We want a training glove for people relearning to use a weak hand after a stroke. It's air-driven: air closes the fingers and thumb, then opens them. Start with the left hand in size M, 20,000 a year; the right hand should share whatever tooling it can. Size M means hands 150 to 190 mm long and 75 to 90 mm wide, and wrists of 150 to 180 mm. It has to go onto a limp hand with only the other hand helping. Fingers should curl at least 120 degrees in all and the thumb 90, at about 65 degrees a second, and hold a 0.3 kg glass or ball, its weight shared by the five digits. The therapist must be able to leave any digit out, by hand, mid-session. Reckon on two 20-minute sessions a day for a year, at six cycles a minute.

It plugs into our existing pump, which stands up to a metre away. That has one 7.5 mm bayonet socket for two 2.5 mm lugs, 10 mm across and 3 mm in from the face. It gives -60 to +100 kPa, and up to 210 if its relief valve sticks. Keep the glove under 250 g on the hand, with nothing more than 30 mm off the back of a finger. People will snag the hose (30 N) and lean an arm on whatever sits on the wrist (50 N).

We sell online under our own brand, so it travels in a padded bag and gets dropped. Leaks and bad fit are what will come back to us. If a tube pops off in the post, the customer should be able to refit it with a small screwdriver at most. It's a mid-priced product. The maker is a sewing shop with a plastics moulder next door; the moulder can't blow polyurethane, and skilled sewing hours are scarce.

## Design

**What a finger asks for**

The glass is the easy load. 0.3 kg over five digits is 0.59 N on each pad. With the finger curled, the pad is within 60 mm of the knuckle, so that is about 0.035 N·m. The hard part is geometry. Anything on the back of a finger lies above the joints, so it must lengthen as the finger curls. I set out to go past 120 degrees, to where the pad meets the palm: 165 degrees for the three long fingers, 135 for the little one and 110 for the thumb.

Cables along the palm side would need 8 mm × 2.88 rad = 23 mm of travel each, a second set to open the hand, and an air cylinder for each finger. They would also run across the pads that the patient should feel with. A half-round rubber tube that bends itself is simpler. But at 9 mm radius and 100 kPa it gives only 127 mm² × 3.8 mm × 0.1 MPa = 0.05 N·m about its own flat face, and vacuum flattens it.

So I use a bellows, held above the finger on a soft rail. With 18 mm crests and 10.5 mm roots, its effective area is about 160 mm², which is 16 N at 100 kPa. Its axis lies 13 mm above the middle of the rail's strip: 0.2 N·m about that strip, four times the half-round tube. Vacuum shortens it, which opens the hand through the same tube.

**Letting the back of the finger grow**

The joints lie about 22.5 mm below the bellows' axis, so a straight finger gets 0.36 N·m. The strip lies 9.5 mm above the joints and must grow by 9.5 × 2.88 = 27 mm at 165 degrees. A flat, stiff strip would stop the curl. Mine is 1 mm of soft TPU, raised in a fold between each pair of mounts. The five folds give 5.7 mm as they flatten, and the rest is 30% stretch at about 6 N.

At 165 degrees I estimate 6.7 N of push left in the bellows. That gives 0.15 N·m, less 0.06 for the strip, 0.03 for the cloth and 0.015 for bending the folds: 0.05 N·m remains. That is enough for the glass, but not for a tight fist.

The axis stands 13.5 mm above the cloth. The crests then clear the strip's folds by about 1 mm, so there is little to gain by going lower. The top is 22.5 mm above the cloth, 24 mm above the skin.

**One actuator for ten digits**

Five lengths would mean five pairs of moulds. I use one 119 mm actuator everywhere, on both hands: 100,000 a year for the left hand alone, from one rail tool and one bellows tool. The price is that on the thumb and little finger some folds lie behind the joints and do little.

The bellows has five groups of four crests. A rigid core can't be pulled from inside such folds, so it is extrusion blow moulded. I would choose polyurethane for flex life, but our moulder can't blow it, so it is soft PVC. The wall averages 0.5 mm in the folds and 0.8 mm in the necks. At 210 kPa the hoop stress in a 0.4 mm crest is at most 0.21 × 8.8 / 0.4 = 4.6 MPa.

The rail is injection moulded. One plain 12.6 mm core forms all six seats and pulls out through the base block. Closed rings keep the bellows from bowing out of the rail, which open clips would allow. The crests must stretch each ring 1.43 times on the way in, which soft TPU allows. The 13 mm necks then sit 0.4 mm tight.

Nylon caps close the ends: a blind plug at the tip and a barbed nipple at the base.

**A glove that opens**

A closed glove can't be worked onto a limp hand. This one has short finger sleeves, an open palm and a slit from the palm to the cuff, closed by hook-and-loop straps and a flap. The hand panels are 2.5 mm loop-faced neoprene, stretched over a hand last, so hooks hold wherever they land. Finger backs and straps are 1.5 mm neoprene, cut flat on steel-rule dies to save skilled hours. The finger backs have their greatest stretch along the finger.

The cuff is 159 mm round, so a 180 mm wrist opens the slit by 21 mm. A straight slit would put hooks on skin. I step it, so that each panel has a tab under its hook patch. The flap's patch starts about 21.5 mm from its tab's edge, which leaves half a millimetre, less than sewing varies by.

**Air and hose**

The pump has one socket, so the five-way split and the shut-offs belong on the glove. Pinch clamps would be cheaper but need a strong squeeze. I buy quarter-turn plug valves with 3 mm barbs, one per digit, spaced so that the circles their handles sweep stay 10 mm apart.

A 1.2 m hose, 6 × 4 mm, runs to an acetal distributor in an ABS box on the back of the wrist. Ten silicone tubes, 6 × 3 mm, carry the air on, in bends of 17 mm radius or more. At 65 degrees a second a digit takes some 14 ml/s of free air. The narrowest bore is 1.6 mm, in the distributor, where three digits share it. That is 20 m/s, and a loss of well under 1 kPa. The pump's flow will set the speed.

A snagged hose must not pull on the tubes. The hose sits on three teeth, and the box cover clamps it and its bend relief in the wall. Four bar tacks hold the box through a webbing tongue and the cuff. The tongue is stitched down to the back of the hand and doesn't stretch. The hose leaves 33 mm to one side of the tacks' centre, so the worst tack sees about 30 N.

The pump plug is acetal with two lugs. Its 1.5 mm O-ring sits in a 1.15 mm gap, a squeeze of 23%.

**Putting it together**

The panels are sewn and the cuff bound, then come the finger backs with their sleeves, the straps and the flap. The tongue and the box base follow. Each bellows gets its plug, is pushed wet through its rail on a rod, and gets its nipple, tube and valve. It is leak-tested before it touches the glove, since a leak found later costs a sewn glove. The rail is cemented under its feet only, so that strip and cloth can stretch between them, and tacked at both ends. Last come the distributor with its hose, the feed tubes, the cover with two screws from above, and the pump plug.

Fifteen of the twenty tube ends are in the open and push back on by hand. The other five are under the cover. A leaking bellows is a workshop repair, because its rail is cemented and tacked.

**Check against the brief**

- Curl: met by calculation, 165 degrees for the long fingers and 135 for the little finger against 120, and 110 for the thumb against 90. There, 0.05, 0.12 and 0.14 N·m are left.
- 0.3 kg: met by calculation, 0.05 N·m against 0.035 at the worst curl. The margin is thin, so I want it measured. That is the weight lying in the curled fingers; an upright glass, held by friction, is to be tested.
- Opening: vacuum gives about 0.2 N·m on a straight finger. That suits a weak hand, not a clenched one.
- Speed: to be tested with the pump.
- Leaving a digit out: met, a quarter turn. A shut valve traps the air, so it should be shut while the digit is slack.
- Height: met, 24 mm against 30.
- Mass: about 190 g estimated, perhaps a tenth more, against 250; to be weighed.
- Fit: a 180 mm wrist is held with under 1 mm to spare on the drawing, so it isn't shown for a sewn glove. Both hook patches at the wrist must start further from their tabs' edges before release. A 150 mm wrist, the range of hands and one-handed fitting are to be tested.
- Pump: the plug's 7.3 mm spigot fits the 7.5 mm socket, with 2.5 mm lugs 10 mm across and 3 mm in. The spigot is 10 mm long, so I must ask how deep the socket is. The air is within reach: the hose covers the metre with 0.2 m over. 210 kPa is to be proof-tested on every joint.
- Hose snag: the barb should hold about 44 N once the hose has relaxed, against 30; an estimate to be tested. The straps' hooks, which keep the glove on the hand, need the same pull test.
- Arm on the box: met by calculation. 50 N on the roof, taken as a 28 mm strip over a 28 mm span, is 23 MPa; ABS yields near 40. The fingers' valves stand higher than the box and give way on their tubes: to be tested.
- A year's use: 88,000 cycles, to be tested. PVC folds are the part I trust least. If they crack, the bellows must be blown in polyurethane by another moulder, which the buyer would have to agree to.
- Post: drops to be tested. Refitting a tube is met at the fifteen open ends. At the five in the box, the cover comes off with a screwdriver and the distributor must be lifted: to be tried with customers.
- Volume: one set of actuator tools serves both hands. Price: not costed. The skilled sewing hours per glove must still be worked out.

design.py (build123d, millimetres) builds the pieces and their assembly, and ends with product, the parts list, where each made piece names the folder of its shop programs. Its other words: bodies: what moves as one, the first standing still; joins: how the copies of a body hold; joints: a tree, each at 0 in the pose drawn; stops: copies that meet at the end of a range; order: each copy with the way it comes from, and how far; show: about six seconds of the product at work; stands: false if it is held, hung or bolted down; mounted: what a wall, door or bench holds; slings: cloth or cord fast to two bodies; yearly: how many are made in a year; spec: the ratings, loads, sizes and flows of such a product; drives: what moves each axis; tools: tool points with their payload. Part 1 of 2:

FILE: design.py
"""Pneumatic hand rehabilitation glove: left hand, size M, as it is worn with the fingers spread."""

import math
from typing import NamedTuple

from build123d import *


# ---------------------------------------------------------------- sizes

# Cloth
PANEL_T = 2.5
BLUE_T = 1.5  # blue nylon-faced neoprene
HOOK_T = 1.0  # hook tape
TAPE_LEG, TAPE_T, TAPE_LAP = 7.5, 0.8, 5  # edge binding
SEAM_D, SEAM_PITCH, THREAD_D = 2.6, 2.2, 0.7  # overcast seam and sewing thread
SEAM_EDGES = (0.6, 0.3)  # of a panel, squeezed by its stitches, on the little finger's and the thumb's side
LAST_LEDGE = 0.3  # on which a panel is trimmed
STITCH_PITCH, STITCH_IN = 3.5, 2  # the stitches of a binding lie so far in from its edge
ZIGZAG_W, ZIGZAG_STITCHES = 4, 8

# X runs to the fingertip, Z stands up from the cloth, and the origin is on the bellows' axis at the tip.
GROUPS, BLOCK_L, BASE_L, MOUNT_L, GROUP_L = 5, 14, 12, 7, 13
PITCH = MOUNT_L + GROUP_L
RAIL_L = BLOCK_L + BASE_L + GROUPS * PITCH - MOUNT_L
GROUP_STARTS = [BLOCK_L + k * PITCH for k in range(GROUPS)]  # from the tip
MOUNTS = list(zip([0, *(start + GROUP_L for start in GROUP_STARTS)], [*GROUP_STARTS, RAIL_L]))  # with both end blocks
AXIS_H, MOUNT_W, MOUNT_EDGE, MOUNT_ROOT, MOULD_LINE = 13.5, 15.5, 0.7, 0.5, 0.3
WEB_T, WEB_RISE, WEB_PEAK = 1, 3, 2.5  # the strip's fold between two mounts, and the radius under its peak
WEB_SLOPE = math.atan(2 * WEB_RISE / GROUP_L)
WEB_L = GROUP_L / math.cos(WEB_SLOPE) - (2 * WEB_PEAK + WEB_T) * (math.tan(WEB_SLOPE) - WEB_SLOPE)  # of a fold pulled flat
LEVER = AXIS_H - WEB_T / 2  # from the bellows' axis to the middle of the taut strip
TAB_L, TAB_T, TAB_TACK_AT, TAB_TACK_L, TAB_HOLE = 4.5, 2, 2.4, 8.5, 1.3
TIP_TACK_L, ROOT_TACK = 16.8, (-RAIL_L - TAB_TACK_AT, 0, -AXIS_H)
CRESTS, CREST_D, ROOT_D, CREST_ROUND, FOLD_ROUND = 4, 18, 10.5, 0.9, 0.2
CREST_PITCH = GROUP_L / CRESTS
FOLD_WALL = 0.5  # the mean: it is blown 0.4 at the crests and 0.7 at the roots, and drawn even
NECK_D, NECK_WALL, NECK_RAMP = 13, 0.8, 1.3  # each neck rises from the folds' roots by two ramps, which lead it in and keep it round under vacuum
TIGHT = 0.4  # of rubber on or in what it grips: twice the tolerance of a rubber moulding
SEAT_D, LEAD_IN, VENT_D = NECK_D - TIGHT, 0.5, 2  # the crests pass a seat by stretching it 1.43 times
SPOUT_D, SOCKET_L, SOCKET_FLOOR, BOND_GAP = ROOT_D, 7, 1.2, 0.1
CAP_D, FLANGE_D, END_WALL = SEAT_D - BOND_GAP, 15, 5  # the wall closes the tip block
SPOUT_START, SPOUT_END = END_WALL + SOCKET_FLOOR, RAIL_L


class Barb(NamedTuple):
    fits: float  # the bore of its tube
    stem: float
    crest: float
    bore: float
    teeth: int


# Air line: branch tubes 6 x 3 on 3 mm barbs, and a supply hose 6 x 4 on 4 mm barbs
TUBE_D, TUBE_GRIP, STEM_L, BARB_L = 6, 7, 7.5, 3
BRANCH, MAIN = Barb(3, 3.6, 4, 2, 1), Barb(4, 4.4, 4.9, 2.8, 3)
MAIN_L, HOSE_GRIP = (length + (MAIN.teeth - 1) * BARB_L for length in (STEM_L, TUBE_GRIP))
NOSE_PLAY, NOSE_CHAMFER = 0.2, 0.3  # a barb's nose is smaller than its tube's bore
ROOT_ROUND = 0.4  # inside corners of the small mouldings

# Finger valve: the air runs along X, and the plug turns about Z.
BARREL_D, BARREL_DOWN, BARREL_UP, PLUG_D, VALVE_BORE = 10, 5.5, 6, 6.6, 2.3
VALVE_HALF = BARREL_D / 2 + STEM_L
HUB_D, HUB_H, HUB_HOLLOW, WING_L, WING_W, WING_H = 9, 5.5, 5, 24, 3, 3.5
VALVE_TURN, VALVE_PLAY, PEG_ANGLE = 90, 0.04, 30
FOOT_RING_H, FOOT_GROOVE = 1.5, 0.3

# Distributor and its box, on the back of the wrist
OUTLETS = (-12, -4, 4, 12)
GALLERY_D, GALLERY_HALF, GALLERY_STEP, OUTLET_REACH, GALLERY_X = 5.6, 14.5, -1.5, 13.5, -7  # the tubes' barbs end 3.5 or more short of the wall, and the hose's runs through it
BOX_FRONT, BOX_REAR, BOX_HALF, BOX_CORNER, BOX_BOW = 14, -18, 28, 5, 2
BOX_WALL, BOX_SPLIT, BOX_H, BOX_DRAFT, BOX_EDGE = 1.8, 7, 14.5, 2, 2.6
RIB_T, BOX_PLAY, BOX_ROUND, NOTCH_D = 1.0, 0.2, 0.6, TUBE_D - TIGHT
SCREWS, SCREW_L, SCREW_SEAT, BOSS_Z, PILOT_FLOOR = ((5, -19.5), (5, 19.5)), 9.5, 12.5, 10.9, 1.5
BOSS_D, PILOT_D, SCREW_HOLE, HEAD_HOLE, HEAD_BOSS_D = 4.4, 1.7, 2.4, 5.4, 7.6
BOOT_NECK_D, BOOT_COLLAR_D, BOOT_COLLAR_T, BOOT_L, BOOT_END_D = 8, 9.5, 1.5, 10, 7  # the hose's bend relief
BOX_X, BOX_ROLL, BOX_SHIFT, BOX_LIFT = 9, 6, 7, 26.6
TONGUE_L, TONGUE_W, TONGUE_T, TONGUE_REAR, TONGUE_Y = 80, 38, 1.5, -16, -5  # nylon webbing, on the ridge of the wrist
TONGUE_SEAM_L, TONGUE_SEAM_W = 48, 26  # from the box's front to the back of the hand
BOX_TACKS = [(x, TONGUE_Y + y) for x in (0.5, 9.5) for y in (-10, 10)]  # all four lie over the cuff
BOX_TACK_L, BOX_TACK_D, TACK_HOLE = 5, 1.2, 2

# Pump plug
PUMP_SOCKET = 7.5  # squeezes the O-ring by 23%
GRIP_D, GRIP_L, GRIP_RIM_D, SPIGOT_PUMP_D, SPIGOT_PUMP_L, PUMP_BORE = 7, 12, 11, PUMP_SOCKET - 0.2, 10, 3.2
GROOVE_D, GROOVE_W, GROOVE_AT, ORING_BORE, ORING_CORD = 5.2, 2, 6.5, 5, 1.5
LUG_D, LUG_SPAN, LUG_AT = 2.5, 10, 3


def pose(at, lean, pitch, roll):
    """A place whose X points up the hand and whose Z points to its back, then leant to the little finger, pitched to the palm and rolled to the thumb."""
    return Pos(at) * Rot(0, lean, 0) * Rot(pitch, 0, 0) * Rot(0, 0, roll) * Plane((0, 0, 0), x_dir=(0, 0, 1), z_dir=(0, 1, 0)).location


class Digit(NamedTuple):
    name: str
    place: Location  # of the actuator's tip
    sleeve: tuple  # length, half width and height
    yoke: tuple  # the cloth back beyond the sleeve: distance from the tip, width to the thumb, width to the little finger
    curl: tuple  # range in degrees, from the stretched digit to its pad on the palm
    pivot: tuple
    joint_depth: float  # of the wearer's joints under that axis, which sets the torque and how far strip and cloth must lengthen


TIP_OVER = 9  # a sleeve past its actuator
BACK_END = RAIL_L + TAB_L + 1
FINGER_PIVOT, FINGER_JOINTS = (60, 20), 22.5

THUMB = Digit("Thumb", pose((-51, -58, 252.5), -12.5, 21.5, 98), (63.5, 13, 12), (), (-16, 110), (48, 16), 23.5)
INDEX = Digit("Index", pose((-14, 16, 307), -9.5, 9, 17), (67, 10.5, 17), ((70, 11, 12), (88, 11, 11.5), (108, 10, 10), (BACK_END, 9, 8)), (-15, 165), FINGER_PIVOT, FINGER_JOINTS)
MIDDLE = Digit("Middle", pose((33, 41.5, 311.5), 4.5, -0.5, 17), (70, 11.5, 17), ((74, 12.5, 12.5), (88, 12, 12), (108, 9.5, 9.5), (BACK_END, 7.8, 7.3)), (-17, 165), FINGER_PIVOT, FINGER_JOINTS)
RING = Digit("Ring", pose((90, 50, 289), 26, -2, 13), (70, 11.5, 17), ((74, 12, 12), (88, 12, 11.5), (108, 10, 9.5), (BACK_END, 7.8, 7.3)), (-16, 165), FINGER_PIVOT, FINGER_JOINTS)
LITTLE = Digit("Little", pose((117, 48.5, 237.5), 44, 0.5, 6), (59, 10, 15), ((62, 10.5, 10.5), (80, 10, 9.5), (105, 8, 8.5), (BACK_END, 8, 8)), (-17, 135), (52, 15), 21.5)
FINGERS = (INDEX, MIDDLE, RING, LITTLE)
DIGITS = (THUMB, *FINGERS)
TIP_ROUND, TIP_SLOPE, SLEEVE_FULL, MOUTH_SCOOP = 14, 26, 2.3, 1.5
SLEEVE_WIDTHS = ((0, 1), (0.25, 1), (0.55, 0.93), (0.8, 0.97), (1, 1))  # shares of a sleeve's length and width: it is waisted at the finger's last joint
SLEEVE_HEIGHTS = ((0, 0.7), (0.3, 0.77), (0.5, 0.82), (0.8, 0.93), (1, 1))

# The thumb's back is a trough; its seam runs down at a slant from the tip.
THUMB_SEAM_Z, THUMB_SEAM_SLANT, TROUGH_L, TROUGH_FULL = -16, 10, 66, 3
TROUGH_HEIGHTS = [(x, (x * math.sin(math.radians(THUMB_SEAM_SLANT)) - THUMB_SEAM_Z - AXIS_H) / math.cos(math.radians(THUMB_SEAM_SLANT))) for x in (0, TROUGH_L)]  # its ridge lies under the rail
THUMB_HEIGHTS = ((0, 4.5), (20, 7), (40, 9.5), (THUMB.sleeve[0], THUMB.sleeve[2]))
THUMB_WIDTHS = ((0, 10.5), (25, 11.5), (70, 13))

# X runs up the hand, Y to the little finger, Z to the back.
HAND = pose((-2.5, 9, 86), 14, 4, 21)
LAST_FULL, WRIST_W, WRIST_H = 2.25, 54, 45  # 160 round, for wrists of 150 to 180
WRIST = (WRIST_W / 2, 0, 0, WRIST_H / 2, -WRIST_W / 2, 0, 0, -WRIST_H / 2)
LAST = (  # x, then y and z of the section's outermost points: little finger's side, back, thumb's side, palm
    (5, *WRIST),
    (36, *WRIST),
    (52, 28.5, 4.5, 2, 22.5, -25, -6, -2, -22.5),
    (64, 32.5, 9.5, 2.5, 22.5, -30.5, -10, -5, -20.5),
    (78, 37, 11, 1, 21, -39.5, -14.5, -17, -22.5),
    (94, 43.5, 10, -2.5, 19, -49, -18, -32, -25.5),
    (112, 53, 8, -5, 19.8, -59, -20, -46, -29),
    (132, 63.5, 4.5, -10, 22.5, -69.5, -22, -58, -32),
)
THUMB_SEAM = ((108.5, -63), (117.5, -50))  # where the blue thumb meets the black panels
THUMB_EDGE = ((120, -46), (110, -38), (98, -26), (84, -8.5), (76, 0))
SIDE_EDGE = ((76, 1.5), (90, 3.5), (99, 12), (102.7, 24), (103, 32), (103, 39), (103, 46))
KNUCKLE_EDGE = ((119, -30), (122, -10), (123, 10), (120, 29), (112, 40), SIDE_EDGE[-1])

# Round the wrist: two half rounds and two flats
CUFF_X, CUFF_R, CUFF_FLAT = LAST[0][0], WRIST_H / 2 + PANEL_T, WRIST_W - WRIST_H
STRAP_LIFT, FLAP_LIFT, FLAP_ROOT, WRIST_STRAP_ROOT = 0.7, 3, 40, 125
FLAP_END_TURN = 85

# The slit under the flap is stepped: each panel has a tab, onto which its hook patch slides on a thick wrist, so that no hook meets the skin
SLIT_W, SLIT_STEP_X, SLIT_KNEE_X, SLIT_Y, SLIT_KNEE_Y = 1.5, 32, 46, 20, -8.5
THUMB_SLIT = (THUMB_EDGE[-1], (SLIT_KNEE_X, SLIT_KNEE_Y), (SLIT_STEP_X, SLIT_KNEE_Y), (SLIT_STEP_X, SLIT_Y), (CUFF_X, SLIT_Y))
SIDE_SLIT = ((CUFF_X, SLIT_Y + SLIT_W), *((x + SLIT_W, y + SLIT_W) for x, y in THUMB_SLIT[-2:0:-1]), SIDE_EDGE[0])


class Cut(NamedTuple):
    """A die-cut strip along X and the bends that it takes in wear."""

    thickness: float
    rows: tuple  # x, and its two edges
    nose: float  # length of its round end
    bends: tuple = ()  # x of the bend's middle, its skew, its angle, its inside radius


class Patch(NamedTuple):
    """A piece of hook or loop tape on a strap."""

    long: float
    wide: float
    x: float  # of its middle, on the flat strap
    y: float
    angle: float = 0


PALM_STRAP_ROWS = ((0, -19, -5), (25, -21, -7), (45, -23.5, -9.5), (62, -27.5, -12), (78, -30.5, -12), (95, -28.5, -9), (115, -20.5, -1), (135, -11.5, 4.5), (160, -6.5, 8.5), (180, 0, 14))
PALM_STRAP = Cut(BLUE_T, PALM_STRAP_ROWS, 6, ((31, -6.5, -103, 6), (87.5, 13.5, -74, 9), (118.5, -53, -26.5, 30)))
SIDE_STRAP_ROWS = ((0, -4, 8), (10, -7, 6), (20, -12, 4), (29, -16, 6), (42, -15, 10), (50, -14, 6), (59, -13, 3))
SIDE_STRAP = Cut(BLUE_T, SIDE_STRAP_ROWS, 8, ((7, 0, 43, 4), (17, 0, -43, 4)))
SIDE_STRAP_X, SIDE_STRAP_ANGLE, SIDE_STRAP_LIFT = 45, 292, 4.7  # where its hooks bite the flap
PALM_PATCH, SIDE_PATCH = Patch(24, 13, 155, 0, 9), Patch(12, 10, 51, -5)
LOOP_PATCH = Patch(PALM_PATCH.long + 2, PALM_PATCH.wide + 1, 36, -3.2, 30.5)  # on the side strap, for the palm strap's hooks
HOOK_BITE = 0.3  # into the loops
FLAP_ROWS = ((0, -37, -5), (22, -41, -5), (40, -50, -5), (55, -62, -5), (65, -71, -5), (73, -73, -5), (87, -62, -5), (98, -51, -5), (108, -41, -5), (120, -32, -6))
FLAP_NOSE, FLAP_SEAM_X = 13, 72
FLAP_PATCH, FLAP_PATCH_FLAT, FLAP_PATCH_TURN = (-31, -13), 4, 70  # its two edges, its flat run, and how far round the wrist it runs toward the flap's nose
WRIST_STRAP_ROWS = ((0, 28, 42), (18, 31, 45), (31, 35, 49), (42, 40, 56), (57, 46, 68), (71, 46, 77), (84, 40, 66), (96, 32, 51), (108, 30, 46))
WRIST_PATCH, WRIST_PATCH_FROM, WRIST_PATCH_TURN = (35, 45), 301, 20  # on the side panel, under the flap

# Tubes
# The fingers' valves stand in two rows and lean apart: the circles that their handles sweep keep 10 from each other
VALVES = {  # x, y and z on the hand, then heading, dive and roll
    "Thumb": (23, -35.5, 13, 5, 48, 69),
    "Index": (69, -3, 36.5, 13, 1, 53),
    "Middle": (42, 5.5, 36.5, -3, -12, 16),
    "Ring": (69, 21.5, 38, 19, 7, 10),
    "Little": (41, 25.1, 34.1, 10, -10, -58),
}
HOSE_WAY = ((54, 53, 35), (0, -3, -10))  # a point and a direction; 0.14 m are drawn of the hose's 1.2 m
PUMP_PLUG = Plane((80, 11, GRIP_RIM_D / 2), x_dir=(0, 0, 1), z_dir=(1, -1, 0)).location
DISTRIBUTOR_BOX = HAND * Pos(BOX_X, 0, 0) * Rot(-BOX_ROLL, 0, 0) * Pos(0, BOX_SHIFT, BOX_LIFT)
DISTRIBUTOR = DISTRIBUTOR_BOX * Pos(GALLERY_X, 0, BOX_SPLIT)
ALONG_X = Rot(0, 90, 0)  # lays a round piece's Z along X


# ---------------------------------------------------------------- ways of drawing


def blend(rows, x):
    """The row at x, on smooth curves that pass through the given rows and never overshoot them."""
    k = max(0, min(sum(r[0] <= x for r in rows) - 1, len(rows) - 2))
    a, b = rows[k], rows[k + 1]
    h = b[0] - a[0]
    t = (x - a[0]) / h

    def slope(i, j):
        rates = [(rows[m + 1][j] - rows[m][j]) / (rows[m + 1][0] - rows[m][0]) for m in (i - 1, i) if 0 <= m < len(rows) - 1]
        p, q = rates[0], rates[-1]
        return 2 * p * q / (p + q) if p * q > 0 else 0

    return [(1 + 2 * t) * (1 - t) ** 2 * a[j] + t * (1 - t) ** 2 * h * slope(k, j) + t * t * (3 - 2 * t) * b[j] + t * t * (t - 1) * h * slope(k + 1, j) for j in range(1, len(a))]


def steps(a, b, count):
    return [a + (b - a) * k / count for k in range(count + 1)]


def rounding(x, length):
    """How much of its full size a round end has at x from its tip."""
    return math.sqrt(1 - (1 - min(x / length, 1)) ** 2)


def arch(angle, full):
    """A point of the unit arch: full is 2 for a half circle, more for a squarer one."""
    c, s = math.cos(math.radians(angle)), math.sin(math.radians(angle))
    return math.copysign(abs(c) ** (2 / full), c), abs(s) ** (2 / full) if abs(s) > 1e-9 else 0


def point(place, x=0, y=0, z=0):
    return (place * Pos(x, y, z)).position


def way(place, x=0, y=0, z=0):
    return point(place, x, y, z) - place.position


def ring_of(*edges):
    """A closed wire through lists of points: two points give a line, more a spline."""
    return Wire([Edge.make_line(*e) if len(e) == 2 else Edge.make_spline(list(e)) for e in edges])


def cord(path, diameter):
    with BuildPart() as thread:
        with BuildSketch(Plane(path @ 0, z_dir=path % 0)):
            Circle(diameter / 2)
        sweep(path=path)
    return thread.part


# ---------------------------------------------------------------- rails and bellows


def web():
    """The rail's strip from the side: a foot under each mount, a thin peaked fold between them, and a tab at each end.
    The back of a curling finger grows by 27: the five folds give 6 as they flatten, and then stretch by 30%."""
    foot, half, thick = -AXIS_H, GROUP_L / 2, WEB_T / math.cos(WEB_SLOPE)
    with BuildSketch() as gap:
        Polygon((-half, 0), (half, 0), (0, WEB_RISE), align=None)
        Polygon((-half, thick), (0, thick + WEB_RISE), (half, thick), (half, AXIS_H), (-half, AXIS_H), align=None)
        corners = (((0, WEB_RISE), WEB_PEAK), ((0, thick + WEB_RISE), WEB_PEAK + WEB_T), ((-half, thick), MOUNT_ROOT), ((half, thick), MOUNT_ROOT))
        for corner, radius in corners:
            fillet(gap.vertices().sort_by_distance(Vector(corner))[0], radius)
    with BuildSketch() as side:
        with Locations((-RAIL_L / 2, foot)):
            Rectangle(RAIL_L + 2 * TAB_L, TAB_T, align=(Align.CENTER, Align.MIN))
        with Locations(*((-start - GROUP_L / 2, foot) for start in GROUP_STARTS)):
            Rectangle(GROUP_L, thick + WEB_RISE, align=(Align.CENTER, Align.MIN))
            add(gap.sketch, mode=Mode.SUBTRACT)
    return side.sketch


def mount(length):
    """An arch with rounded rims, and the mould's line on both flanks."""
    with BuildPart() as block:
        with BuildSketch(Plane.YZ):
            Circle(MOUNT_W / 2)
            Rectangle(MOUNT_W, AXIS_H, align=(Align.CENTER, Align.MAX))
        extrude(amount=length / 2, both=True)
        fillet(block.edges().filter_by(lambda e: abs(e.center().X) > 1 and e.center().Z > 1 - AXIS_H), MOUNT_EDGE)
        Box(length - 3 * MOUNT_EDGE, MOUNT_W + MOULD_LINE, MOULD_LINE)
    return block.part


def rail_body():
    with BuildPart() as rail:
        with BuildSketch(Plane.XZ):
            add(web())
        extrude(amount=MOUNT_W / 2, both=True)
        for front, rear in MOUNTS:
            with Locations((-(front + rear) / 2, 0, 0)):
                add(mount(rear - front))
    return rail.part


def seats(past=1):
    """One plain bore from the base block's mouth to the tip's wall: the core is pulled out of it, and the bellows threaded in, lengthwise."""
    seat, mouth = SEAT_D / 2, SEAT_D / 2 + LEAD_IN / 2
    return ALONG_X * turned([(0, -END_WALL), (seat, -END_WALL, ROOT_ROUND), (seat, LEAD_IN - RAIL_L), (mouth, -RAIL_L), (mouth, -RAIL_L - past), (0, -RAIL_L - past)])


def rail_holes():
    """The holes for the root's tack, and a vent at the floor of the tip's seat."""
    with BuildPart() as holes:
        with Locations(ROOT_TACK), GridLocations(0, TAB_TACK_L, 1, 2):
            Cylinder(TAB_HOLE / 2, TAB_T, align=(Align.CENTER, Align.CENTER, Align.MIN))
        with Locations((-END_WALL - VENT_D, 0, 0)):
            Cylinder(VENT_D / 2, AXIS_H, align=(Align.CENTER, Align.CENTER, Align.MAX))
    return holes.part


def make_rail():
    with BuildPart() as rail:
        add(rail_body())
        add([seats(), rail_holes()], mode=Mode.SUBTRACT)
    return rail.part


def folds(inside=False, past=0):
    """The bellows' outside as a solid, or the room inside it; past lengthens its two spouts."""
    wall, plain = (FOLD_WALL, NECK_WALL) if inside else (0, 0)
    root, crest = Vector(0, ROOT_D / 2 + FOLD_ROUND), Vector(-CREST_PITCH / 2, CREST_D / 2 - CREST_ROUND)  # the middles of their rounds
    flank = math.atan2(CREST_PITCH / 2, crest.Y - root.Y) - math.asin((CREST_ROUND + FOLD_ROUND) / (crest - root).length)
    out, back, up = Vector(math.cos(flank), math.sin(flank)), Vector(-math.cos(flank), math.sin(flank)), Vector(0, 1)
    low, high, neck, spout = FOLD_ROUND + wall, CREST_ROUND - wall, NECK_D / 2 - plain, SPOUT_D / 2 - plain
    first, last, ramp = past - SPOUT_START, -SPOUT_END - past, NECK_RAMP + plain / 2
    with BuildPart() as solid:
        with BuildSketch():
            with BuildLine():
                run = [(last, 0), (first, 0), (first, spout), (-SPOUT_START - SOCKET_L, spout)]
                for start in GROUP_STARTS:
                    Polyline(*run, (-start, root.Y - low))
                    for k in range(CRESTS):
                        a, top, b = (p - Vector(start + n * CREST_PITCH, 0) for p, n in ((root, k), (crest, k), (root, k + 1)))
                        RadiusArc(a - up * low, a - out * low, low)
                        Line(a - out * low, top + out * high)
                        ThreePointArc(top + out * high, top + up * high, top + back * high)
                        Line(top + back * high, b - back * low)
                        RadiusArc(b - back * low, b - up * low, low)
                    front, rear, foot = -start - GROUP_L, -min(start + PITCH, SPOUT_END - SOCKET_L), root.Y - low
                    run = [(front, foot), (front - low / 2, foot), (front - ramp, neck), (rear + ramp, neck), (rear + low / 2, foot)]
                Polyline(*run, (rear - LEAD_IN, spout), (last, spout), (last, 0))
            make_face()
        revolve(axis=Axis.X)
    return solid.part


def make_bellows():
    with BuildPart() as bellows:
        add(folds())
        add(folds(inside=True, past=1), mode=Mode.SUBTRACT)
    return bellows.part


def barb(size, z, sense=1):
    """Radius and height of a hose barb that stands on z: a plain stem, its teeth, and a chamfered nose."""
    *backs, end = (STEM_L + (k - 1) * BARB_L for k in range(size.teeth + 1))
    stem, crest, nose = size.stem / 2, size.crest / 2, (size.fits - NOSE_PLAY) / 2
    corners = [(stem, 0), *((r, h) for h in backs for r in (stem, crest)), (nose + NOSE_CHAMFER, end - LEAD_IN), (nose, end)]
    return [(r, z + sense * h) for r, h in corners]


def turned(profile):
    """A round piece from its corners: radius, height, and the corner's rounding if it has one."""
    with BuildPart() as part:
        with BuildSketch(Plane.XZ) as half:
            Polygon(*(corner[:2] for corner in profile), align=None)
            for r, z, size in (corner for corner in profile if len(corner) == 3):
                fillet(half.vertices().sort_by_distance((r, z, 0))[0], size)
        revolve(axis=Axis.Z)
    return part.part


SOCKET_R = (SPOUT_D + BOND_GAP) / 2
SOCKET = [(SOCKET_R - 0.03, 0, ROOT_ROUND / 2), (SOCKET_R + 0.03, SOCKET_L - LEAD_IN), (SOCKET_R + LEAD_IN / 2, SOCKET_L)]
CAP = [(CAP_D / 2 - 0.2, SOCKET_L - 0.01), (CAP_D / 2, SOCKET_L - LEAD_IN)]
NIPPLE_BORE = [(BRANCH.bore / 2 - 0.08, -SOCKET_FLOOR - STEM_L), (BRANCH.bore / 2, 0), *SOCKET]


def make_nipple():
    """A cap, bonded over the bellows' spout and into the base block, with its whole barb in the open.
    The block lies between its flange, which takes the pull of the vacuum, and the bellows' last fold, which takes the push of the air."""
    flange = [(CAP_D / 2, -0.01), (FLANGE_D / 2, -0.03), (FLANGE_D / 2, 0.06 - SOCKET_FLOOR, ROOT_ROUND)]
    return turned([*NIPPLE_BORE, *CAP, *flange, (BRANCH.stem / 2, -SOCKET_FLOOR, ROOT_ROUND), *barb(BRANCH, -SOCKET_FLOOR, -1)[1:]])


def make_tip_plug():
    """A blind cap, bonded over the other spout. Its round nose leads the bellows through the rail, and it is bonded into the tip block, against the end wall."""
    return turned([(0, 0), *SOCKET, *CAP, (CAP_D / 2, 0.06 - SOCKET_FLOOR, 2 * LEAD_IN), (0, -SOCKET_FLOOR)])


def tip_plug_place(d):
    return d.place * Pos(-SPOUT_START, 0, 0) * ALONG_X.inverse()


def nipple_place(d):
    return d.place * Pos(-SPOUT_END, 0, 0) * ALONG_X


def bar_tack(span, thickness, diameter=THREAD_D, depth=0.3):
    """A bar tack along Y, over a wall and down into the cloth on both sides; its run under the cloth is not drawn"""
    half, top = span / 2, thickness + diameter / 2
    with BuildLine(Plane.YZ) as path:
        FilletPolyline((-half, -depth), (-half, top), (half, top), (half, -depth), radius=diameter)
    return cord(path.wire(), diameter)


def make_rail_tack():
    return bar_tack(TAB_TACK_L - TAB_HOLE + THREAD_D, TAB_T, depth=BLUE_T + PANEL_T / 2)


def make_finger_tack():
    """It holds the tab at the rail's tip down, and is caught in the seam on both sides."""
    return bar_tack(TIP_TACK_L, TAB_T, depth=BLUE_T + THREAD_D)


def make_thumb_tack():
    return bar_tack(TIP_TACK_L, TAB_T, depth=blend(TROUGH_HEIGHTS, TIP_OVER)[0] + THREAD_D)


# ---------------------------------------------------------------- sleeves and finger backs


def stall_place(d):
    """The tip of a digit's cloth, on the plane of its seam."""
    if d is THUMB:
        return d.place * Pos(TIP_OVER, 0, THUMB_SEAM_Z) * Rot(0, -THUMB_SEAM_SLANT, 0)
    return d.place * Pos(TIP_OVER, 0, -AXIS_H - BLUE_T)


def sleeve_place(d):
    return stall_place(d) * Rot(180, 0, 0)


def half_width(d, x):
    reach, wide, _ = d.sleeve
    return blend(THUMB_WIDTHS, x)[0] if d is THUMB else wide * blend(SLEEVE_WIDTHS, min(x / reach, 1))[0]


def dome(d, heights, reach, full, slope, inside):
    """Half a finger, closed at the tip and lying on z = 0; inside gives the pad within the cloth."""
    wall = BLUE_T if inside else 0
    ends = [(1 - math.cos(math.radians(a))) * (TIP_ROUND - wall) for a in (7, 16, 26, 37, 49, 62, 76, 90)]
    wires = []
    for x in [*ends, *steps(TIP_ROUND - wall, reach - wall + (2 if inside else 0), 10)[1:]]:
        wide = (half_width(d, x + wall) - wall) * rounding(x, TIP_ROUND - wall)
        high = (blend(heights, min(x + wall, heights[-1][0]))[0] - wall) * rounding(x, slope - wall)
        sink = 0.2 if inside else 0
        top = [Vector(-x - wall, wide * y, (high + sink) * z - sink) for y, z in (arch(a, full) for a in steps(0, 180, 10))]
        foot = [p - Vector(0, 0, 2 * wall) for p in (top[-1], top[0])]
        wires.append(ring_of(top, (top[-1], foot[0]), foot, (foot[1], top[0])) if inside else ring_of(top, (top[-1], top[0])))
    return Solid.make_loft(wires)


def sleeve_dome(d, inside):
    reach, _, high = d.sleeve
    heights = THUMB_HEIGHTS if d is THUMB else [(x * reach, z * high) for x, z in SLEEVE_HEIGHTS]
    return dome(d, heights, reach, SLEEVE_FULL, TIP_ROUND if d is THUMB else TIP_SLOPE, inside)


def trough_dome(inside):
    return dome(THUMB, TROUGH_HEIGHTS, TROUGH_L, TROUGH_FULL, TIP_ROUND / 2, inside)


def mouth(d):
    """The scoop of a sleeve's mouth on the palm side, which runs out toward the seams."""
    reach, wide = d.sleeve[0], half_width(d, d.sleeve[0]) - BLUE_T
    edge = [(0.1 - reach + MOUTH_SCOOP * math.cos(math.pi / 2 * u) ** 2, wide * u) for u in steps(-1, 1, 8)]
    with BuildPart() as scoop:
        with BuildSketch():
            with BuildLine():
                Spline(*edge, tangents=((0, 1), (0, 1)))
                Polyline(edge[-1], (edge[-1][0], 2 * wide), (-2 * reach, 2 * wide), (-2 * reach, -2 * wide), (edge[0][0], -2 * wide), edge[0])
            make_face()
        extrude(amount=2 * d.sleeve[2], both=True)
    return scoop.part


def sleeve(d):
    with BuildPart() as part:
        add(sleeve_dome(d, inside=False))
        add([sleeve_dome(d, inside=True), mouth(d)], mode=Mode.SUBTRACT)
    return part.part


def make_thumb_back():
    with BuildPart() as part:
        add(trough_dome(inside=False))
        add(trough_dome(inside=True), mode=Mode.SUBTRACT)
    return part.part


def back_pattern(d):
    """A finger's back, in the flat, about the sleeve's tip."""
    reach, wide, _ = d.sleeve
    sides = []
    for side in (-1, 1):
        yoke = [(-TIP_OVER - row[0], side * row[1 if side < 0 else 2]) for row in d.yoke]
        sides.append([*((-x, side * half_width(d, x)) for x in steps(TIP_ROUND, reach, 6)), *yoke])
    with BuildSketch() as pattern:
        with BuildLine():
            for points in sides:
                Spline(*points)
            Line(sides[0][-1], sides[1][-1])
            Line((-TIP_ROUND, -wide), (-TIP_ROUND, wide))
        make_face()
        with Locations((-TIP_ROUND, 0)):
            Ellipse(TIP_ROUND, wide)
    return pattern.sketch


def back(d):
    with BuildPart() as part:
        extrude(back_pattern(d), amount=BLUE_T, dir=(0, 0, 1))
    return part.part


SEAM_OUT = 0.55  # of the overcast's middle from the cloth's edge
SEAM_ENDS = {"Index": 106, "Middle": 115, "Ring": 109}  # from the sleeve's tip


def stitches(path, diameter, pitch):
    """A row of stitches, drawn as one beaded thread"""
    rings, up = [], Vector(0, 0, 1)
    for k, t in enumerate(steps(0, 1, 2 * round(path.length / pitch))):
        up = (up - (path % t) * up.dot(path % t)).normalized()
        rings.append(Wire.make_circle(diameter / 2 * (1 if k % 2 else 0.75), Plane(path @ t, x_dir=up, z_dir=path % t)))
    with BuildPart() as part:
        add(Solid.make_loft(rings, ruled=True))
    return part.part


def seam(d):
    """The overcast seam round a sleeve; on a long finger it runs on down the thumb's side of the back, to the hand panel."""
    reach = TROUGH_L - 2 if d is THUMB else d.sleeve[0]
    nose = [TIP_ROUND * (1 - math.cos(math.radians(a))) for a in steps(0, 90, 6)]
    side = [Vector(SEAM_OUT * (1 - min(x / TIP_ROUND, 1)) - x, (half_width(d, x) + SEAM_OUT) * rounding(x, TIP_ROUND)) for x in [*nose, *steps(TIP_ROUND, reach, 8)[1:]]]
    run_on = [Vector(-x, blend(d.yoke, x - TIP_OVER)[0] + SEAM_OUT) for x in steps(reach, SEAM_ENDS[d.name], 3)[1:]] if d.name in SEAM_ENDS else []
    return stitches(Edge.make_spline([*(Vector(p.X, -p.Y) for p in [*side, *run_on][:0:-1]), *side]), SEAM_D, SEAM_PITCH)


# ---------------------------------------------------------------- hand panels


def last_point(x, angle):
    """A point of the last: the angle runs from the little finger's side over the back, and on under the palm."""
    row, (u, rise) = blend(LAST, x), arch(angle, LAST_FULL)
    (side_y, side_z), (top_y, top_z) = row[0:2] if u > 0 else row[4:6], row[2:4] if angle % 360 <= 180 else row[6:8]
    return Vector(x, top_y + (side_y - top_y) * abs(u), side_z + (top_z - side_z) * rise)


def last_normal(x, angle):
    return (last_point(x, angle + 0.5) - last_point(x, angle - 0.5)).cross(last_point(x + 0.5, angle) - last_point(x - 0.5, angle)).normalized()


def skin(x, angle, out):
    """The point of the section at x that lies so far off the last."""
    n = last_normal(x, angle)
    if angle % 180 == 0:
        n = Vector(n.X, n.Y, 0).normalized()
    return last_point(x, angle) + Vector(0, n.Y, n.Z) * (out / (1 - n.X**2))


def skin_angle(x, y, side, out):
    lo, hi = 0, 180
    for _ in range(18):
        mid = (lo + hi) / 2
        lo, hi = (mid, hi) if skin(x, side * mid, out).Y > y else (lo, mid)
    return side * lo


def half_shell(side, pad=False):
    """The cloth on the back (1) or the palm (-1) of the last, which its seams draw thin at the edges, or the last's half itself."""
    wires, angles = [], [side * a for a in steps(0, 180, 18)]
    for x in steps(CUFF_X - 5, LAST[-1][0], 22):
        inner, outer = [skin(x, a, 0) for a in angles[1:-1]], [skin(x, a, PANEL_T) for a in angles]
        first, last = (skin(x, a, PANEL_T - edge) for a, edge in zip((angles[0], angles[-1]), SEAM_EDGES))
        ledge = [skin(x, a, PANEL_T + LAST_LEDGE) for a in (angles[0], angles[-1])]
        if pad:
            foot = [last, ledge[1], *(Vector(x, p.Y, -side * WRIST_W / 2) for p in ledge[::-1]), ledge[0], first]
            rim = [inner[-1], *(p - Vector(0, 0, side * LAST_LEDGE) for p in foot), inner[0]]
            wires.append(ring_of(inner, *zip(rim, rim[1:])))
        else:
            wires.append(ring_of(inner, (inner[-1], last), (last, outer[-1]), outer[::-1], (outer[0], first), (first, inner[0])))
    return Solid.make_loft(wires)


CLEAR = 75  # beyond the last on both sides
PANELS = {  # side, and the outline seen from there: straight runs and curves
    "back": (1, (((CUFF_X, -CLEAR), (THUMB_SEAM[0][0], -CLEAR)), ((THUMB_SEAM[0][0], -CLEAR), THUMB_SEAM[0]), THUMB_SEAM, (THUMB_SEAM[1], *KNUCKLE_EDGE), (KNUCKLE_EDGE[-1], (KNUCKLE_EDGE[-1][0], CLEAR)), ((KNUCKLE_EDGE[-1][0], CLEAR), (CUFF_X, CLEAR)))),
    "thumb": (-1, (((CUFF_X, -CLEAR), (THUMB_SEAM[0][0], -CLEAR)), ((THUMB_SEAM[0][0], -CLEAR), THUMB_SEAM[0]), THUMB_SEAM, (THUMB_SEAM[1], THUMB_EDGE[0]), THUMB_EDGE, *zip(THUMB_SLIT, THUMB_SLIT[1:]))),
    "side": (-1, (*zip(SIDE_SLIT, SIDE_SLIT[1:]), SIDE_EDGE, (KNUCKLE_EDGE[-1], (KNUCKLE_EDGE[-1][0], CLEAR)), ((KNUCKLE_EDGE[-1][0], CLEAR), (CUFF_X, CLEAR)))),
}


def panel_outline(name):
    runs = PANELS[name][1]
    return Face(ring_of(*runs, (runs[-1][-1], runs[0][0])))


def panel(name):
    with BuildPart() as part:
        add(half_shell(PANELS[name][0]))
        extrude(panel_outline(name), amount=CLEAR, both=True, mode=Mode.INTERSECT)
        if name == "side":  # its skived edge beside the thumb panel's tab is blunt
            x, y = SIDE_SLIT[1]
            with Locations(skin(x, skin_angle(x, y, -1, PANEL_T), PANEL_T)):
                Box(x, 2 * PANEL_T, PANEL_T, align=(Align.MAX, Align.CENTER, Align.CENTER), mode=Mode.SUBTRACT)
    return part.part


def binding(stops, thickness):
    """Tape folded over an edge; each stop is a point in the middle of the edge, one further in, and the cloth's normal."""
    h, wires = thickness / 2, []
    flank = ((TAPE_LEG, h), (TAPE_LEG - 1, h + 0.7 * TAPE_T), (TAPE_LEG / 2, h + TAPE_T), (0.5, h + 0.9 * TAPE_T), (-TAPE_T, 0.65 * h))
    outside = (*flank, (-1.4 * TAPE_T, 0), *((x, -y) for x, y in flank[::-1]))
    for edge, inner, normal in stops:
        inward = (inner - edge).normalized()
        plane = Plane(edge, x_dir=inward, z_dir=inward.cross(normal))
        out, notch = ([plane.from_local_coords(p) for p in points] for points in (outside, ((-0.2, -h), (-0.2, h))))
        wires.append(ring_of(out, (out[-1], notch[0]), notch, (notch[1], out[0])))
    with BuildPart() as part:
        add(Solid.make_loft(wires))
    return part.part


def palm_stops(edge, first, last):
    """Stops along an edge of the palm panels."""
    curve, stops = Edge.make_spline(list(edge)), []
    for t in steps(first, last, 8):
        p = curve @ t
        angle = skin_angle(p.X, p.Y, -1, PANEL_T / 2)
        at, normal = skin(p.X, angle, PANEL_T / 2), last_normal(p.X, angle)
        along = curve % t
        along = Vector(along.X, along.Y, -along.dot(normal) / normal.Z).normalized()
        aim = at - normal.cross(along) * TAPE_LEG
        inner = min((skin(aim.X, angle + a, PANEL_T / 2) for a in range(-40, 41)), key=lambda q: (q - aim).length)
        stops.append((at, inner, (inner - at).cross(along)))
    return stops


def topstitch(stops):
    """The stitches that hold a binding."""
    line = [edge + (inner - edge).normalized() * (TAPE_LEG - STITCH_IN) + normal.normalized() * (PANEL_T / 2 + TAPE_T) for edge, inner, normal in stops]
    return stitches(Edge.make_spline(line), THREAD_D, STITCH_PITCH)


def thumb_stops():
    """The thumb's binding laps the mouth of its sleeve."""
    stops = palm_stops(THUMB_EDGE, 0.02, 0.9)
    edge, inner, normal = stops[0]
    lap = (edge - stops[1][0]).normalized() * TAPE_LAP
    return [(edge + lap, inner + lap, normal), *stops]


def make_thumb_binding():
    return binding(thumb_stops(), PANEL_T)


def side_stops():
    """The side binding runs on from the side panel along the little finger's back, to the mouth of its sleeve."""
    stops, finger = palm_stops(SIDE_EDGE, 0.1, 0.85), HAND.inverse() * stall_place(LITTLE)
    reach, wide, _ = LITTLE.sleeve
    for x in (-reach - 16, -reach - 8, -reach):
        stops.append((point(finger, x, wide - 1, -TAPE_LEG), point(finger, x, wide - 0.5), way(finger, y=1) * math.copysign(1, way(finger, y=1).dot(stops[-1][2]))))
    return stops


def make_side_binding():
    return binding(side_stops(), PANEL_T)


def make_zigzag():
    """The stitch that joins the blue thumb to the black panel."""
    (x0, y0), (x1, y1) = THUMB_SEAM
    wires = []
    for k, t in enumerate(steps(0.35, 0.85, ZIGZAG_STITCHES)):
        x, y = x0 + (x1 - x0) * t + ZIGZAG_W / 2 * (-1) ** k, y0 + (y1 - y0) * t
        wires.append([Vector(x + dx, y, skin(x + dx, skin_angle(x + dx, y, -1, out), out).Z) for dx, out in ((-1, PANEL_T - 0.2), (1, PANEL_T - 0.2), (1, PANEL_T + THREAD_D), (-1, PANEL_T + THREAD_D))])
    with BuildPart() as part:
        add(Solid.make_loft([Wire.make_polygon(w) for w in wires], ruled=True))
    return part.part


def cuff_stops():
    first, last = (skin_angle(CUFF_X, y, -1, 0) for y in (SLIT_Y + SLIT_W, SLIT_Y - SLIT_W))
    return [(skin(CUFF_X, a, PANEL_T / 2), skin(CUFF_X + TAPE_LEG, a, PANEL_T / 2), last_normal(CUFF_X, a)) for a in steps(first, last + 360, 48)]


def make_cuff_binding():
    return binding(cuff_stops(), PANEL_T)


# ---------------------------------------------------------------- die-cut straps


def allowance(angle, radius, thickness):
    return abs(math.radians(angle)) * (radius + thickness / 2)


def draped(cut, x, y, z):
    """Where a point of the flat strip lies once it is bent."""
    p = Vector(x, y, z)
    for middle, skew, angle, radius in cut.bends[::-1]:
        ahead, arc = Vector(math.cos(math.radians(skew)), -math.sin(math.radians(skew))), allowance(angle, radius, cut.thickness)
        share = max(0, min(1, Vector(x - middle, y).dot(ahead) / arc + 0.5))
        centre = Vector(middle, 0, cut.thickness + radius if angle > 0 else -radius) - ahead * (arc / 2)
        arm, turn = p - ahead * (share * arc) - centre, math.radians(angle * share)
        a, b = arm.dot(ahead), arm.Z
        p = centre + arm + ahead * (a * math.cos(turn) - b * math.sin(turn) - a) + Vector(0, 0, a * math.sin(turn) + b * math.cos(turn) - b)
    return p


def strip_rows(cut, pitch=3):
    """x and both edges at close steps, round the nose too."""
    first, end = cut.rows[0][0], cut.rows[-1][0]
    xs = steps(first, end - cut.nose, round((end - cut.nose - first) / pitch))
    if cut.nose:
        xs += [end - cut.nose * (1 - math.sin(math.radians(a))) for a in steps(0, 84, round(1.6 * cut.nose / pitch) + 1)[1:]]
    rows = []
    for x in xs:
        y0, y1 = blend(cut.rows, x)
        half = (y1 - y0) / 2 * (rounding(end - x, cut.nose) if cut.nose else 1)
        rows.append((x, (y0 + y1) / 2 - half, (y0 + y1) / 2 + half))
    return rows


def strip(cut):
    wires, count = [], 4 if any(skew for _, skew, _, _ in cut.bends) else 1
    for x, y0, y1 in strip_rows(cut, min(3, *(radius / 4 for *_, radius in cut.bends))):
        under, top = ([draped(cut, x, y, z) for y in steps(y0, y1, count)] for z in (0, cut.thickness))
        wires.append(ring_of(under, (under[-1], top[-1]), top[::-1], (top[0], under[0])))
    with BuildPart() as part:
        add(Solid.make_loft(wires))
    return part.part


def wrap(thickness, rows, nose, runs):
    """A strip whose runs are each a flat, then a bend of an angle and a radius toward the wrist."""
    bends, x = [], 0
    for flat, angle, radius in runs:
        arc = allowance(angle, radius, thickness)
        bends.append((x + flat + arc / 2, 0, -angle, radius))
        x += flat + arc
    return Cut(thickness, rows, nose, tuple(bends))


def on_cuff(angle, lift, sense, lead):
    """The root of a strip that leaves the cuff at this angle, with or against it, after a flat lead."""
    c, s = math.cos(math.radians(angle)), math.sin(math.radians(angle))
    ahead = Vector(0, -s, c) * sense
    return Plane(Vector(0, math.copysign(CUFF_FLAT / 2, c), 0) + Vector(0, c, s) * (CUFF_R + lift) - ahead * lead, x_dir=ahead, z_dir=(0, c, s)).location


LEAD = 3
FLAP_TURN = FLAP_ROOT + 90
FLAP_RISE = (FLAP_LIFT - 0.3) / (1 - math.cos(math.radians(FLAP_TURN)))
FLAP_FLAT = CUFF_FLAT - FLAP_RISE * math.sin(math.radians(FLAP_TURN))
FLAP = wrap(PANEL_T, FLAP_ROWS, FLAP_NOSE, ((LEAD, FLAP_TURN, CUFF_R + 0.3 + FLAP_RISE), (FLAP_FLAT, FLAP_END_TURN, CUFF_R + FLAP_LIFT)))
FLAP_PLACE = HAND * on_cuff(FLAP_ROOT, 0.3, -1, LEAD)
WRIST_STRAP = wrap(BLUE_T, WRIST_STRAP_ROWS, 7, ((LEAD, 270 - WRIST_STRAP_ROOT, CUFF_R + STRAP_LIFT), (CUFF_FLAT, 75, CUFF_R + STRAP_LIFT)))
WRIST_STRAP_PLACE = HAND * on_cuff(WRIST_STRAP_ROOT, STRAP_LIFT, 1, LEAD)


def cuff_hooks(thickness, edges, flat, turn, radius):
    return wrap(thickness, ((0, *edges), (flat + allowance(turn, radius, thickness) + 0.5, *edges)), 0, ((flat, turn, radius),))


FLAP_HOOKS = cuff_hooks(FLAP_LIFT, FLAP_PATCH, FLAP_PATCH_FLAT, FLAP_PATCH_TURN, CUFF_R)  # with the pile that they raise
FLAP_HOOKS_PLACE = HAND * on_cuff(269.99, 0, -1, FLAP_PATCH_FLAT)
WRIST_HOOKS = cuff_hooks(HOOK_T, WRIST_PATCH, LEAD, WRIST_PATCH_TURN, CUFF_R - HOOK_BITE)
WRIST_HOOKS_PLACE = HAND * on_cuff(WRIST_PATCH_FROM, -HOOK_BITE, 1, LEAD)


def flap_stops():
    rows = strip_rows(FLAP, 5)[1:]
    edge = Edge.make_spline([*((x, y1) for x, _, y1 in rows), *((x, y0) for x, y0, _ in rows[::-1])])
    stops = []
    for t in steps(0, 1, 60):
        p, along = edge @ t, edge % t
        q = p + Vector(along.Y, -along.X) * TAPE_LEG
        mid = (p + q) / 2
        stops.append((draped(FLAP, p.X, p.Y, PANEL_T / 2), draped(FLAP, q.X, q.Y, PANEL_T / 2), draped(FLAP, mid.X, mid.Y, 1) - draped(FLAP, mid.X, mid.Y, 0)))
    return stops


def make_flap_binding():
    return binding(flap_stops(), PANEL_T)


def make_flap_seam():
    """The row of stitches across the flap that holds its hook patch."""
    y0, y1 = blend(FLAP_ROWS, FLAP_SEAM_X)
    return stitches(Edge.make_line(*(draped(FLAP, FLAP_SEAM_X, y, PANEL_T) for y in (y0 + TAPE_LEG + 1, y1 - TAPE_LEG - 1))), THREAD_D, STITCH_PITCH)


def patch_pattern(long, wide):
    with BuildSketch() as pattern:
        RectangleRounded(long, wide, 2)
    return pattern.sketch


def flat_patch(long, wide, thickness=HOOK_T):
    with BuildPart() as part:
        extrude(patch_pattern(long, wide), amount=thickness)
    return part.part


def patch_place(cut, patch, z=-HOOK_T):
    """The middle of a patch's underside; hooks lie under their strap."""
    origin, ahead, above = (draped(cut, patch.x + dx, patch.y, z + dz) for dx, dz in ((0, 0), (1, 0), (0, 1)))
    return Plane(origin, x_dir=ahead - origin, z_dir=above - origin).location * Rot(0, 0, patch.angle)


# Each strap lies where its hooks bite: the side strap on the flap's loop face, and the palm strap on the side strap's loop tape.
SIDE_PATCH_PLACE = HAND * Pos(SIDE_STRAP_X, 0, 0) * on_cuff(SIDE_STRAP_ANGLE, SIDE_STRAP_LIFT, 1, -SIDE_PATCH.y) * Rot(0, 0, -90)
SIDE_STRAP_PLACE = SIDE_PATCH_PLACE * patch_place(SIDE_STRAP, SIDE_PATCH).inverse()
LOOP_PATCH_PLACE = SIDE_STRAP_PLACE * patch_place(SIDE_STRAP, LOOP_PATCH, BLUE_T)
PALM_PATCH_PLACE = LOOP_PATCH_PLACE * Pos(0, 0, HOOK_T - HOOK_BITE)
PALM_STRAP_PLACE = PALM_PATCH_PLACE * patch_place(PALM_STRAP, PALM_PATCH).inverse()
TONGUE_PLACE = DISTRIBUTOR_BOX * Pos(TONGUE_REAR + TONGUE_L / 2, TONGUE_Y, -TONGUE_T)
TONGUE_SEAM = Patch(TONGUE_SEAM_L, TONGUE_SEAM_W, (TONGUE_L - TONGUE_SEAM_L) / 2 - 1, 0)


def box_stitch(cut, patch):
    """The stitches round a patch, drawn as one thread"""
    rim = (Pos(patch.x, patch.y) * Rot(0, 0, patch.angle) * patch_pattern(patch.long - 2, patch.wide - 2)).wire()
    rings = []
    for t in steps(0, 0.985, 2 * round(patch.long + patch.wide)):
        p, q = rim @ t, rim @ t + (rim % t) * 0.1
        at, on, up = (draped(cut, r.X, r.Y, cut.thickness + z) for r, z in ((p, THREAD_D / 4), (q, THREAD_D / 4), (p, 1)))
        rings.append(Wire.make_circle(THREAD_D / 2, Plane(at, x_dir=up - at, z_dir=on - at)))
    with BuildPart() as part:
        add(Solid.make_loft(rings, ruled=True))
    return part.part

# ---------------------------------------------------------------- air line


def make_valve_body():
    with BuildPart() as body:
        with Locations((0, 0, -BARREL_DOWN)):
            Cylinder(BARREL_D / 2, BARREL_DOWN + BARREL_UP, align=(Align.CENTER, Align.CENTER, Align.MIN))
        chamfer(body.edges().filter_by(GeomType.CIRCLE), 0.4)
        with Locations((0, 0, FOOT_RING_H - BARREL_DOWN)):
            Torus(BARREL_D / 2, FOOT_GROOVE, mode=Mode.SUBTRACT)
        with Locations((0, 0, BARREL_UP)):
            add(sector(PEG_ANGLE, 0, 1.2))
        with BuildSketch(Plane.XY):
            half = [(0, 0), (0, BRANCH.stem / 2), *((z, r) for r, z in barb(BRANCH, BARREL_D / 2)[1:]), (VALVE_HALF, 0)]
            Polygon(*half[::-1], align=None)
            mirror(about=Plane.YZ)
        revolve(axis=Axis.X)
        Cylinder(PLUG_D / 2, 4 * BARREL_UP, mode=Mode.SUBTRACT)
        Cylinder(VALVE_BORE / 2, 3 * VALVE_HALF, rotation=(0, 90, 0), mode=Mode.SUBTRACT)
    return body.part


def sector(angle, play, height):
    """The valve's stop peg, or the notch in which it runs."""
    with BuildPart() as part:
        with BuildSketch(Plane.YZ.rotated((0, 0, PEG_ANGLE / 2 - angle))):
            with Locations((PLUG_D / 2 + 0.3 - play, -0.2)):
                Rectangle(0.7 + 8 * play, height + 0.2 + play, align=(Align.MIN, Align.MIN))
        revolve(axis=Axis.Z, revolution_arc=angle)
    return part.part


def make_valve_plug():
    top, foot, core = BARREL_UP + 0.1, -BARREL_DOWN - 0.1, PLUG_D / 2 - VALVE_PLAY
    with BuildPart() as plug:
        with BuildSketch(Plane.XZ):
            Polygon((0, foot - 1), (core, foot - 1), (core + 0.5, foot), (core, foot), (core, top), (HUB_D / 2, top), (HUB_D / 2, top + HUB_H), (0, top + HUB_H), align=None)
        revolve(axis=Axis.Z)
        with BuildSketch(Plane.XY.offset(top + HUB_H)):
            SlotOverall(WING_L, WING_W)
        extrude(amount=-WING_H)
        fillet([e for e in plug.edges().filter_by(Axis.Z) if abs(abs(e.center().Y) - WING_W / 2) < 0.01 and abs(e.center().X) < HUB_D / 2], 3)
        fillet(plug.faces().sort_by(Axis.Z)[-1].edges(), 0.5)
        with Locations((0, 0, top + HUB_H)):
            Hole(HUB_HOLLOW / 2, HUB_H)
        with Locations((0, 0, BARREL_UP)):
            add(sector(PEG_ANGLE + VALVE_TURN + 0.4, 0.15, 1.2).rotate(Axis.Z, 0.2), mode=Mode.SUBTRACT)
        Cylinder(VALVE_BORE / 2, 2 * PLUG_D, rotation=(0, 90, 0), mode=Mode.SUBTRACT)
    return plug.part


def core_pin(bore, reach, past):
    """A bore that widens from z = 0 to its mouth."""
    return turned([(0, 0), (bore / 2 - reach * math.tan(math.radians(0.5)), 0), (bore / 2, reach), (bore / 2, reach + past), (0, reach + past)])


def gallery_pin(side, past):
    """The distributor's gallery from the hose (1) or from the thumb's tube (-1) to its step."""
    size, length = (MAIN, MAIN_L) if side > 0 else (BRANCH, STEM_L)
    return Pos(0, GALLERY_STEP, 0) * Rot(-90 * side, 0, 0) * core_pin(size.bore, GALLERY_HALF + length - side * GALLERY_STEP, past)


def outlet_pin(y, past):
    return Pos(0, y, 0) * ALONG_X * core_pin(BRANCH.bore - 0.15, OUTLET_REACH, past)


def distributor_body():
    with BuildPart() as body:
        with BuildSketch(Plane.XY):
            Polygon((0, -GALLERY_HALF - STEM_L), *barb(BRANCH, -GALLERY_HALF, -1)[::-1], (GALLERY_D / 2, -GALLERY_HALF), (GALLERY_D / 2, GALLERY_HALF), *barb(MAIN, GALLERY_HALF), (0, GALLERY_HALF + MAIN_L), align=None)
        revolve(axis=Axis.Y)
        outlet = turned([(0, 0), (BRANCH.stem / 2, 0), *barb(BRANCH, OUTLET_REACH - STEM_L)[1:], (0, OUTLET_REACH)])
        with Locations(*(Pos(0, y, 0) * ALONG_X for y in OUTLETS)):
            add(outlet)
    return body.part


def make_distributor():
    with BuildPart() as part:
        add(distributor_body())
        add([*(gallery_pin(side, 1) for side in (1, -1)), *(outlet_pin(y, 1) for y in OUTLETS)], mode=Mode.SUBTRACT)
    return part.part


def box_plan(inset=0):
    with BuildSketch() as plan:
        with BuildLine():
            front, rear, half = BOX_FRONT - inset, BOX_REAR + inset, BOX_HALF - inset
            Polyline((rear + BOX_BOW, -half), (front, -half), (front, half), (rear + BOX_BOW, half))
            ThreePointArc((rear + BOX_BOW, half), (rear, 0), (rear + BOX_BOW, -half))
        make_face()
        fillet(plan.vertices(), BOX_CORNER - inset)
    return plan.sketch


def box_half(depth, inset):
    """The outside or the room of the base (depth below 0) or the cover, from the plane on which they meet."""
    with BuildPart() as half:
        with BuildSketch(Plane.XY.offset(BOX_SPLIT)):
            add(box_plan(inset))
        with BuildSketch(Plane.XY.offset(BOX_SPLIT + depth - math.copysign(inset, depth))):
            add(box_plan(inset + (abs(depth) - inset) * math.tan(math.radians(BOX_DRAFT))))
        loft(ruled=True)
        fillet(half.faces().sort_by(Axis.Z)[-1 if depth > 0 else 0].edges(), BOX_EDGE - inset)
    return half.part


def notch(diameter):
    """A way through the box's wall, which ends at z = 0, with both its edges broken."""
    r, edge = diameter / 2, BOX_ROUND / 2
    return turned([(0, -2 * BOX_WALL), (r + edge, -2 * BOX_WALL), (r + edge, -BOX_WALL), (r, edge - BOX_WALL), (r, -edge), (r + edge, 0), (r + edge, BOX_WALL), (0, BOX_WALL)])


def tube_ways():
    """Five notches grip the feed tubes beyond their barbs' ends; the sixth clamps boot and hose onto the hose's barb, against a pull."""
    with BuildPart() as ways:
        with Locations(*(Pos(BOX_FRONT, y, BOX_SPLIT) * ALONG_X for y in OUTLETS), side_wall(-1)):
            add(notch(NOTCH_D))
        with Locations(side_wall(1)):
            add(notch(BOOT_NECK_D - TIGHT))
    return ways.part


def side_wall(side):
    """Where the hose (1) or the thumb's tube (-1) leaves the box, with Z pointing out."""
    return Pos(GALLERY_X, side * BOX_HALF, BOX_SPLIT) * Rot(-90 * side, 0, 0)


def make_hose_boot():
    bore, neck, collar, inner = TUBE_D / 2 - 0.05, BOOT_NECK_D / 2, BOOT_COLLAR_D / 2, -BOX_WALL - BOX_PLAY
    return turned([(bore, inner - BOOT_COLLAR_T), (collar, inner - BOOT_COLLAR_T), (collar, inner), (neck, inner), (neck, 0), (collar, 0), (collar, BOOT_COLLAR_T), (BOOT_END_D / 2, BOOT_L), (bore, BOOT_L)])


def cradle(z0, z1):
    """A rib, from the floor at z0 to the gallery at z1, with its bed in it."""
    with BuildPart() as rib:
        with BuildSketch(Plane.XY.offset(z0)):
            with Locations((GALLERY_X, 0)):
                Rectangle(GALLERY_D + 3, RIB_T + 0.2)
        extrude(amount=abs(z1 - z0), dir=(0, 0, z1 - z0), taper=1)
        with Locations((GALLERY_X, 0, BOX_SPLIT)):
            Cylinder(GALLERY_D / 2 + BOX_PLAY, 2 * BOX_HALF, rotation=(90, 0, 0), mode=Mode.SUBTRACT)
    return rib.part


def roots(shell, z):
    """The edges of the ribs, bosses and holes in the floor at z."""
    floor = max((f for f in shell.faces().filter_by(Plane.XY) if abs(f.center().Z - z) < 0.01), key=lambda f: f.area)
    return [edge for wire in floor.inner_wires() for edge in wire.edges()]


def make_box_base():
    with BuildPart() as base:
        add(box_half(-BOX_SPLIT, 0))
        add([box_half(-BOX_SPLIT, BOX_WALL), tube_ways()], mode=Mode.SUBTRACT)
        add(cradle(BOX_WALL - 0.2, BOX_SPLIT - 0.3))
        with Locations(*SCREWS):
            add(turned([(0, 0.5), (BOSS_D / 2 + 0.1, 0.5), (BOSS_D / 2, BOSS_Z, BOX_ROUND), (0, BOSS_Z)]))
            add(turned([(0, PILOT_FLOOR), (PILOT_D / 2 - 0.08, PILOT_FLOOR, BOX_ROUND), (PILOT_D / 2, BOSS_Z - 0.3), (PILOT_D / 2 + 0.3, BOSS_Z), (0, BOSS_Z)]), mode=Mode.SUBTRACT)
        with Locations(*BOX_TACKS), GridLocations(0, BOX_TACK_L, 1, 2):
            Cone(TACK_HOLE / 2, TACK_HOLE / 2 + 0.05, BOX_WALL, align=(Align.CENTER, Align.CENTER, Align.MIN), mode=Mode.SUBTRACT)
        fillet(roots(base.part, BOX_WALL), BOX_ROUND)
    return base.part


def screw_way():
    return turned([(0, BOSS_Z), (SCREW_HOLE / 2, BOSS_Z), (SCREW_HOLE / 2 + 0.03, SCREW_SEAT), (HEAD_HOLE / 2, SCREW_SEAT, BOX_ROUND), (HEAD_HOLE / 2 + 0.1, BOX_H), (0, BOX_H)])


def make_box_cover():
    ceiling = BOX_H - BOX_WALL
    with BuildPart() as cover:
        add(box_half(BOX_H - BOX_SPLIT, 0))
        add([box_half(BOX_H - BOX_SPLIT, BOX_WALL), tube_ways()], mode=Mode.SUBTRACT)
        add(cradle(ceiling + 0.2, BOX_SPLIT + 0.3))
        with Locations(*SCREWS):  # a collar round each boss locates the cover
            collar = [(BOSS_D / 2 + BOX_PLAY, BOSS_Z, BOX_ROUND), (BOSS_D / 2 + BOX_PLAY + 0.15, BOSS_Z - 1), (HEAD_BOSS_D / 2, BOSS_Z - 1)]
            add(turned([(0, BOSS_Z), *collar, (HEAD_BOSS_D / 2 + 0.1, ceiling + 0.2), (0, ceiling + 0.2)]))
            add(screw_way(), mode=Mode.SUBTRACT)
        fillet(roots(cover.part, ceiling), BOX_ROUND)
    return cover.part


def make_box_tack():
    """It goes through the box's floor, the tongue and the cuff."""
    return bar_tack(BOX_TACK_L - TACK_HOLE + BOX_TACK_D, BOX_WALL, BOX_TACK_D, depth=TONGUE_T + PANEL_T)


def make_screw():
    """TAPPING 2.2x9.5"""
    with BuildPart() as screw:
        add(turned([(0, -SCREW_L), (0.2, -SCREW_L), (1.1, 1.75 - SCREW_L), (1.1, 0), (2.1, 0), (2.1, 1.05), (1.4, 1.8), (0, 1.8)]))
        with Locations((0, 0, 1.8)):
            Box(2.2, 0.5, 2, mode=Mode.SUBTRACT)
            Box(0.5, 2.2, 2, mode=Mode.SUBTRACT)
    return screw.part


PUMP_END = GRIP_L + SPIGOT_PUMP_L
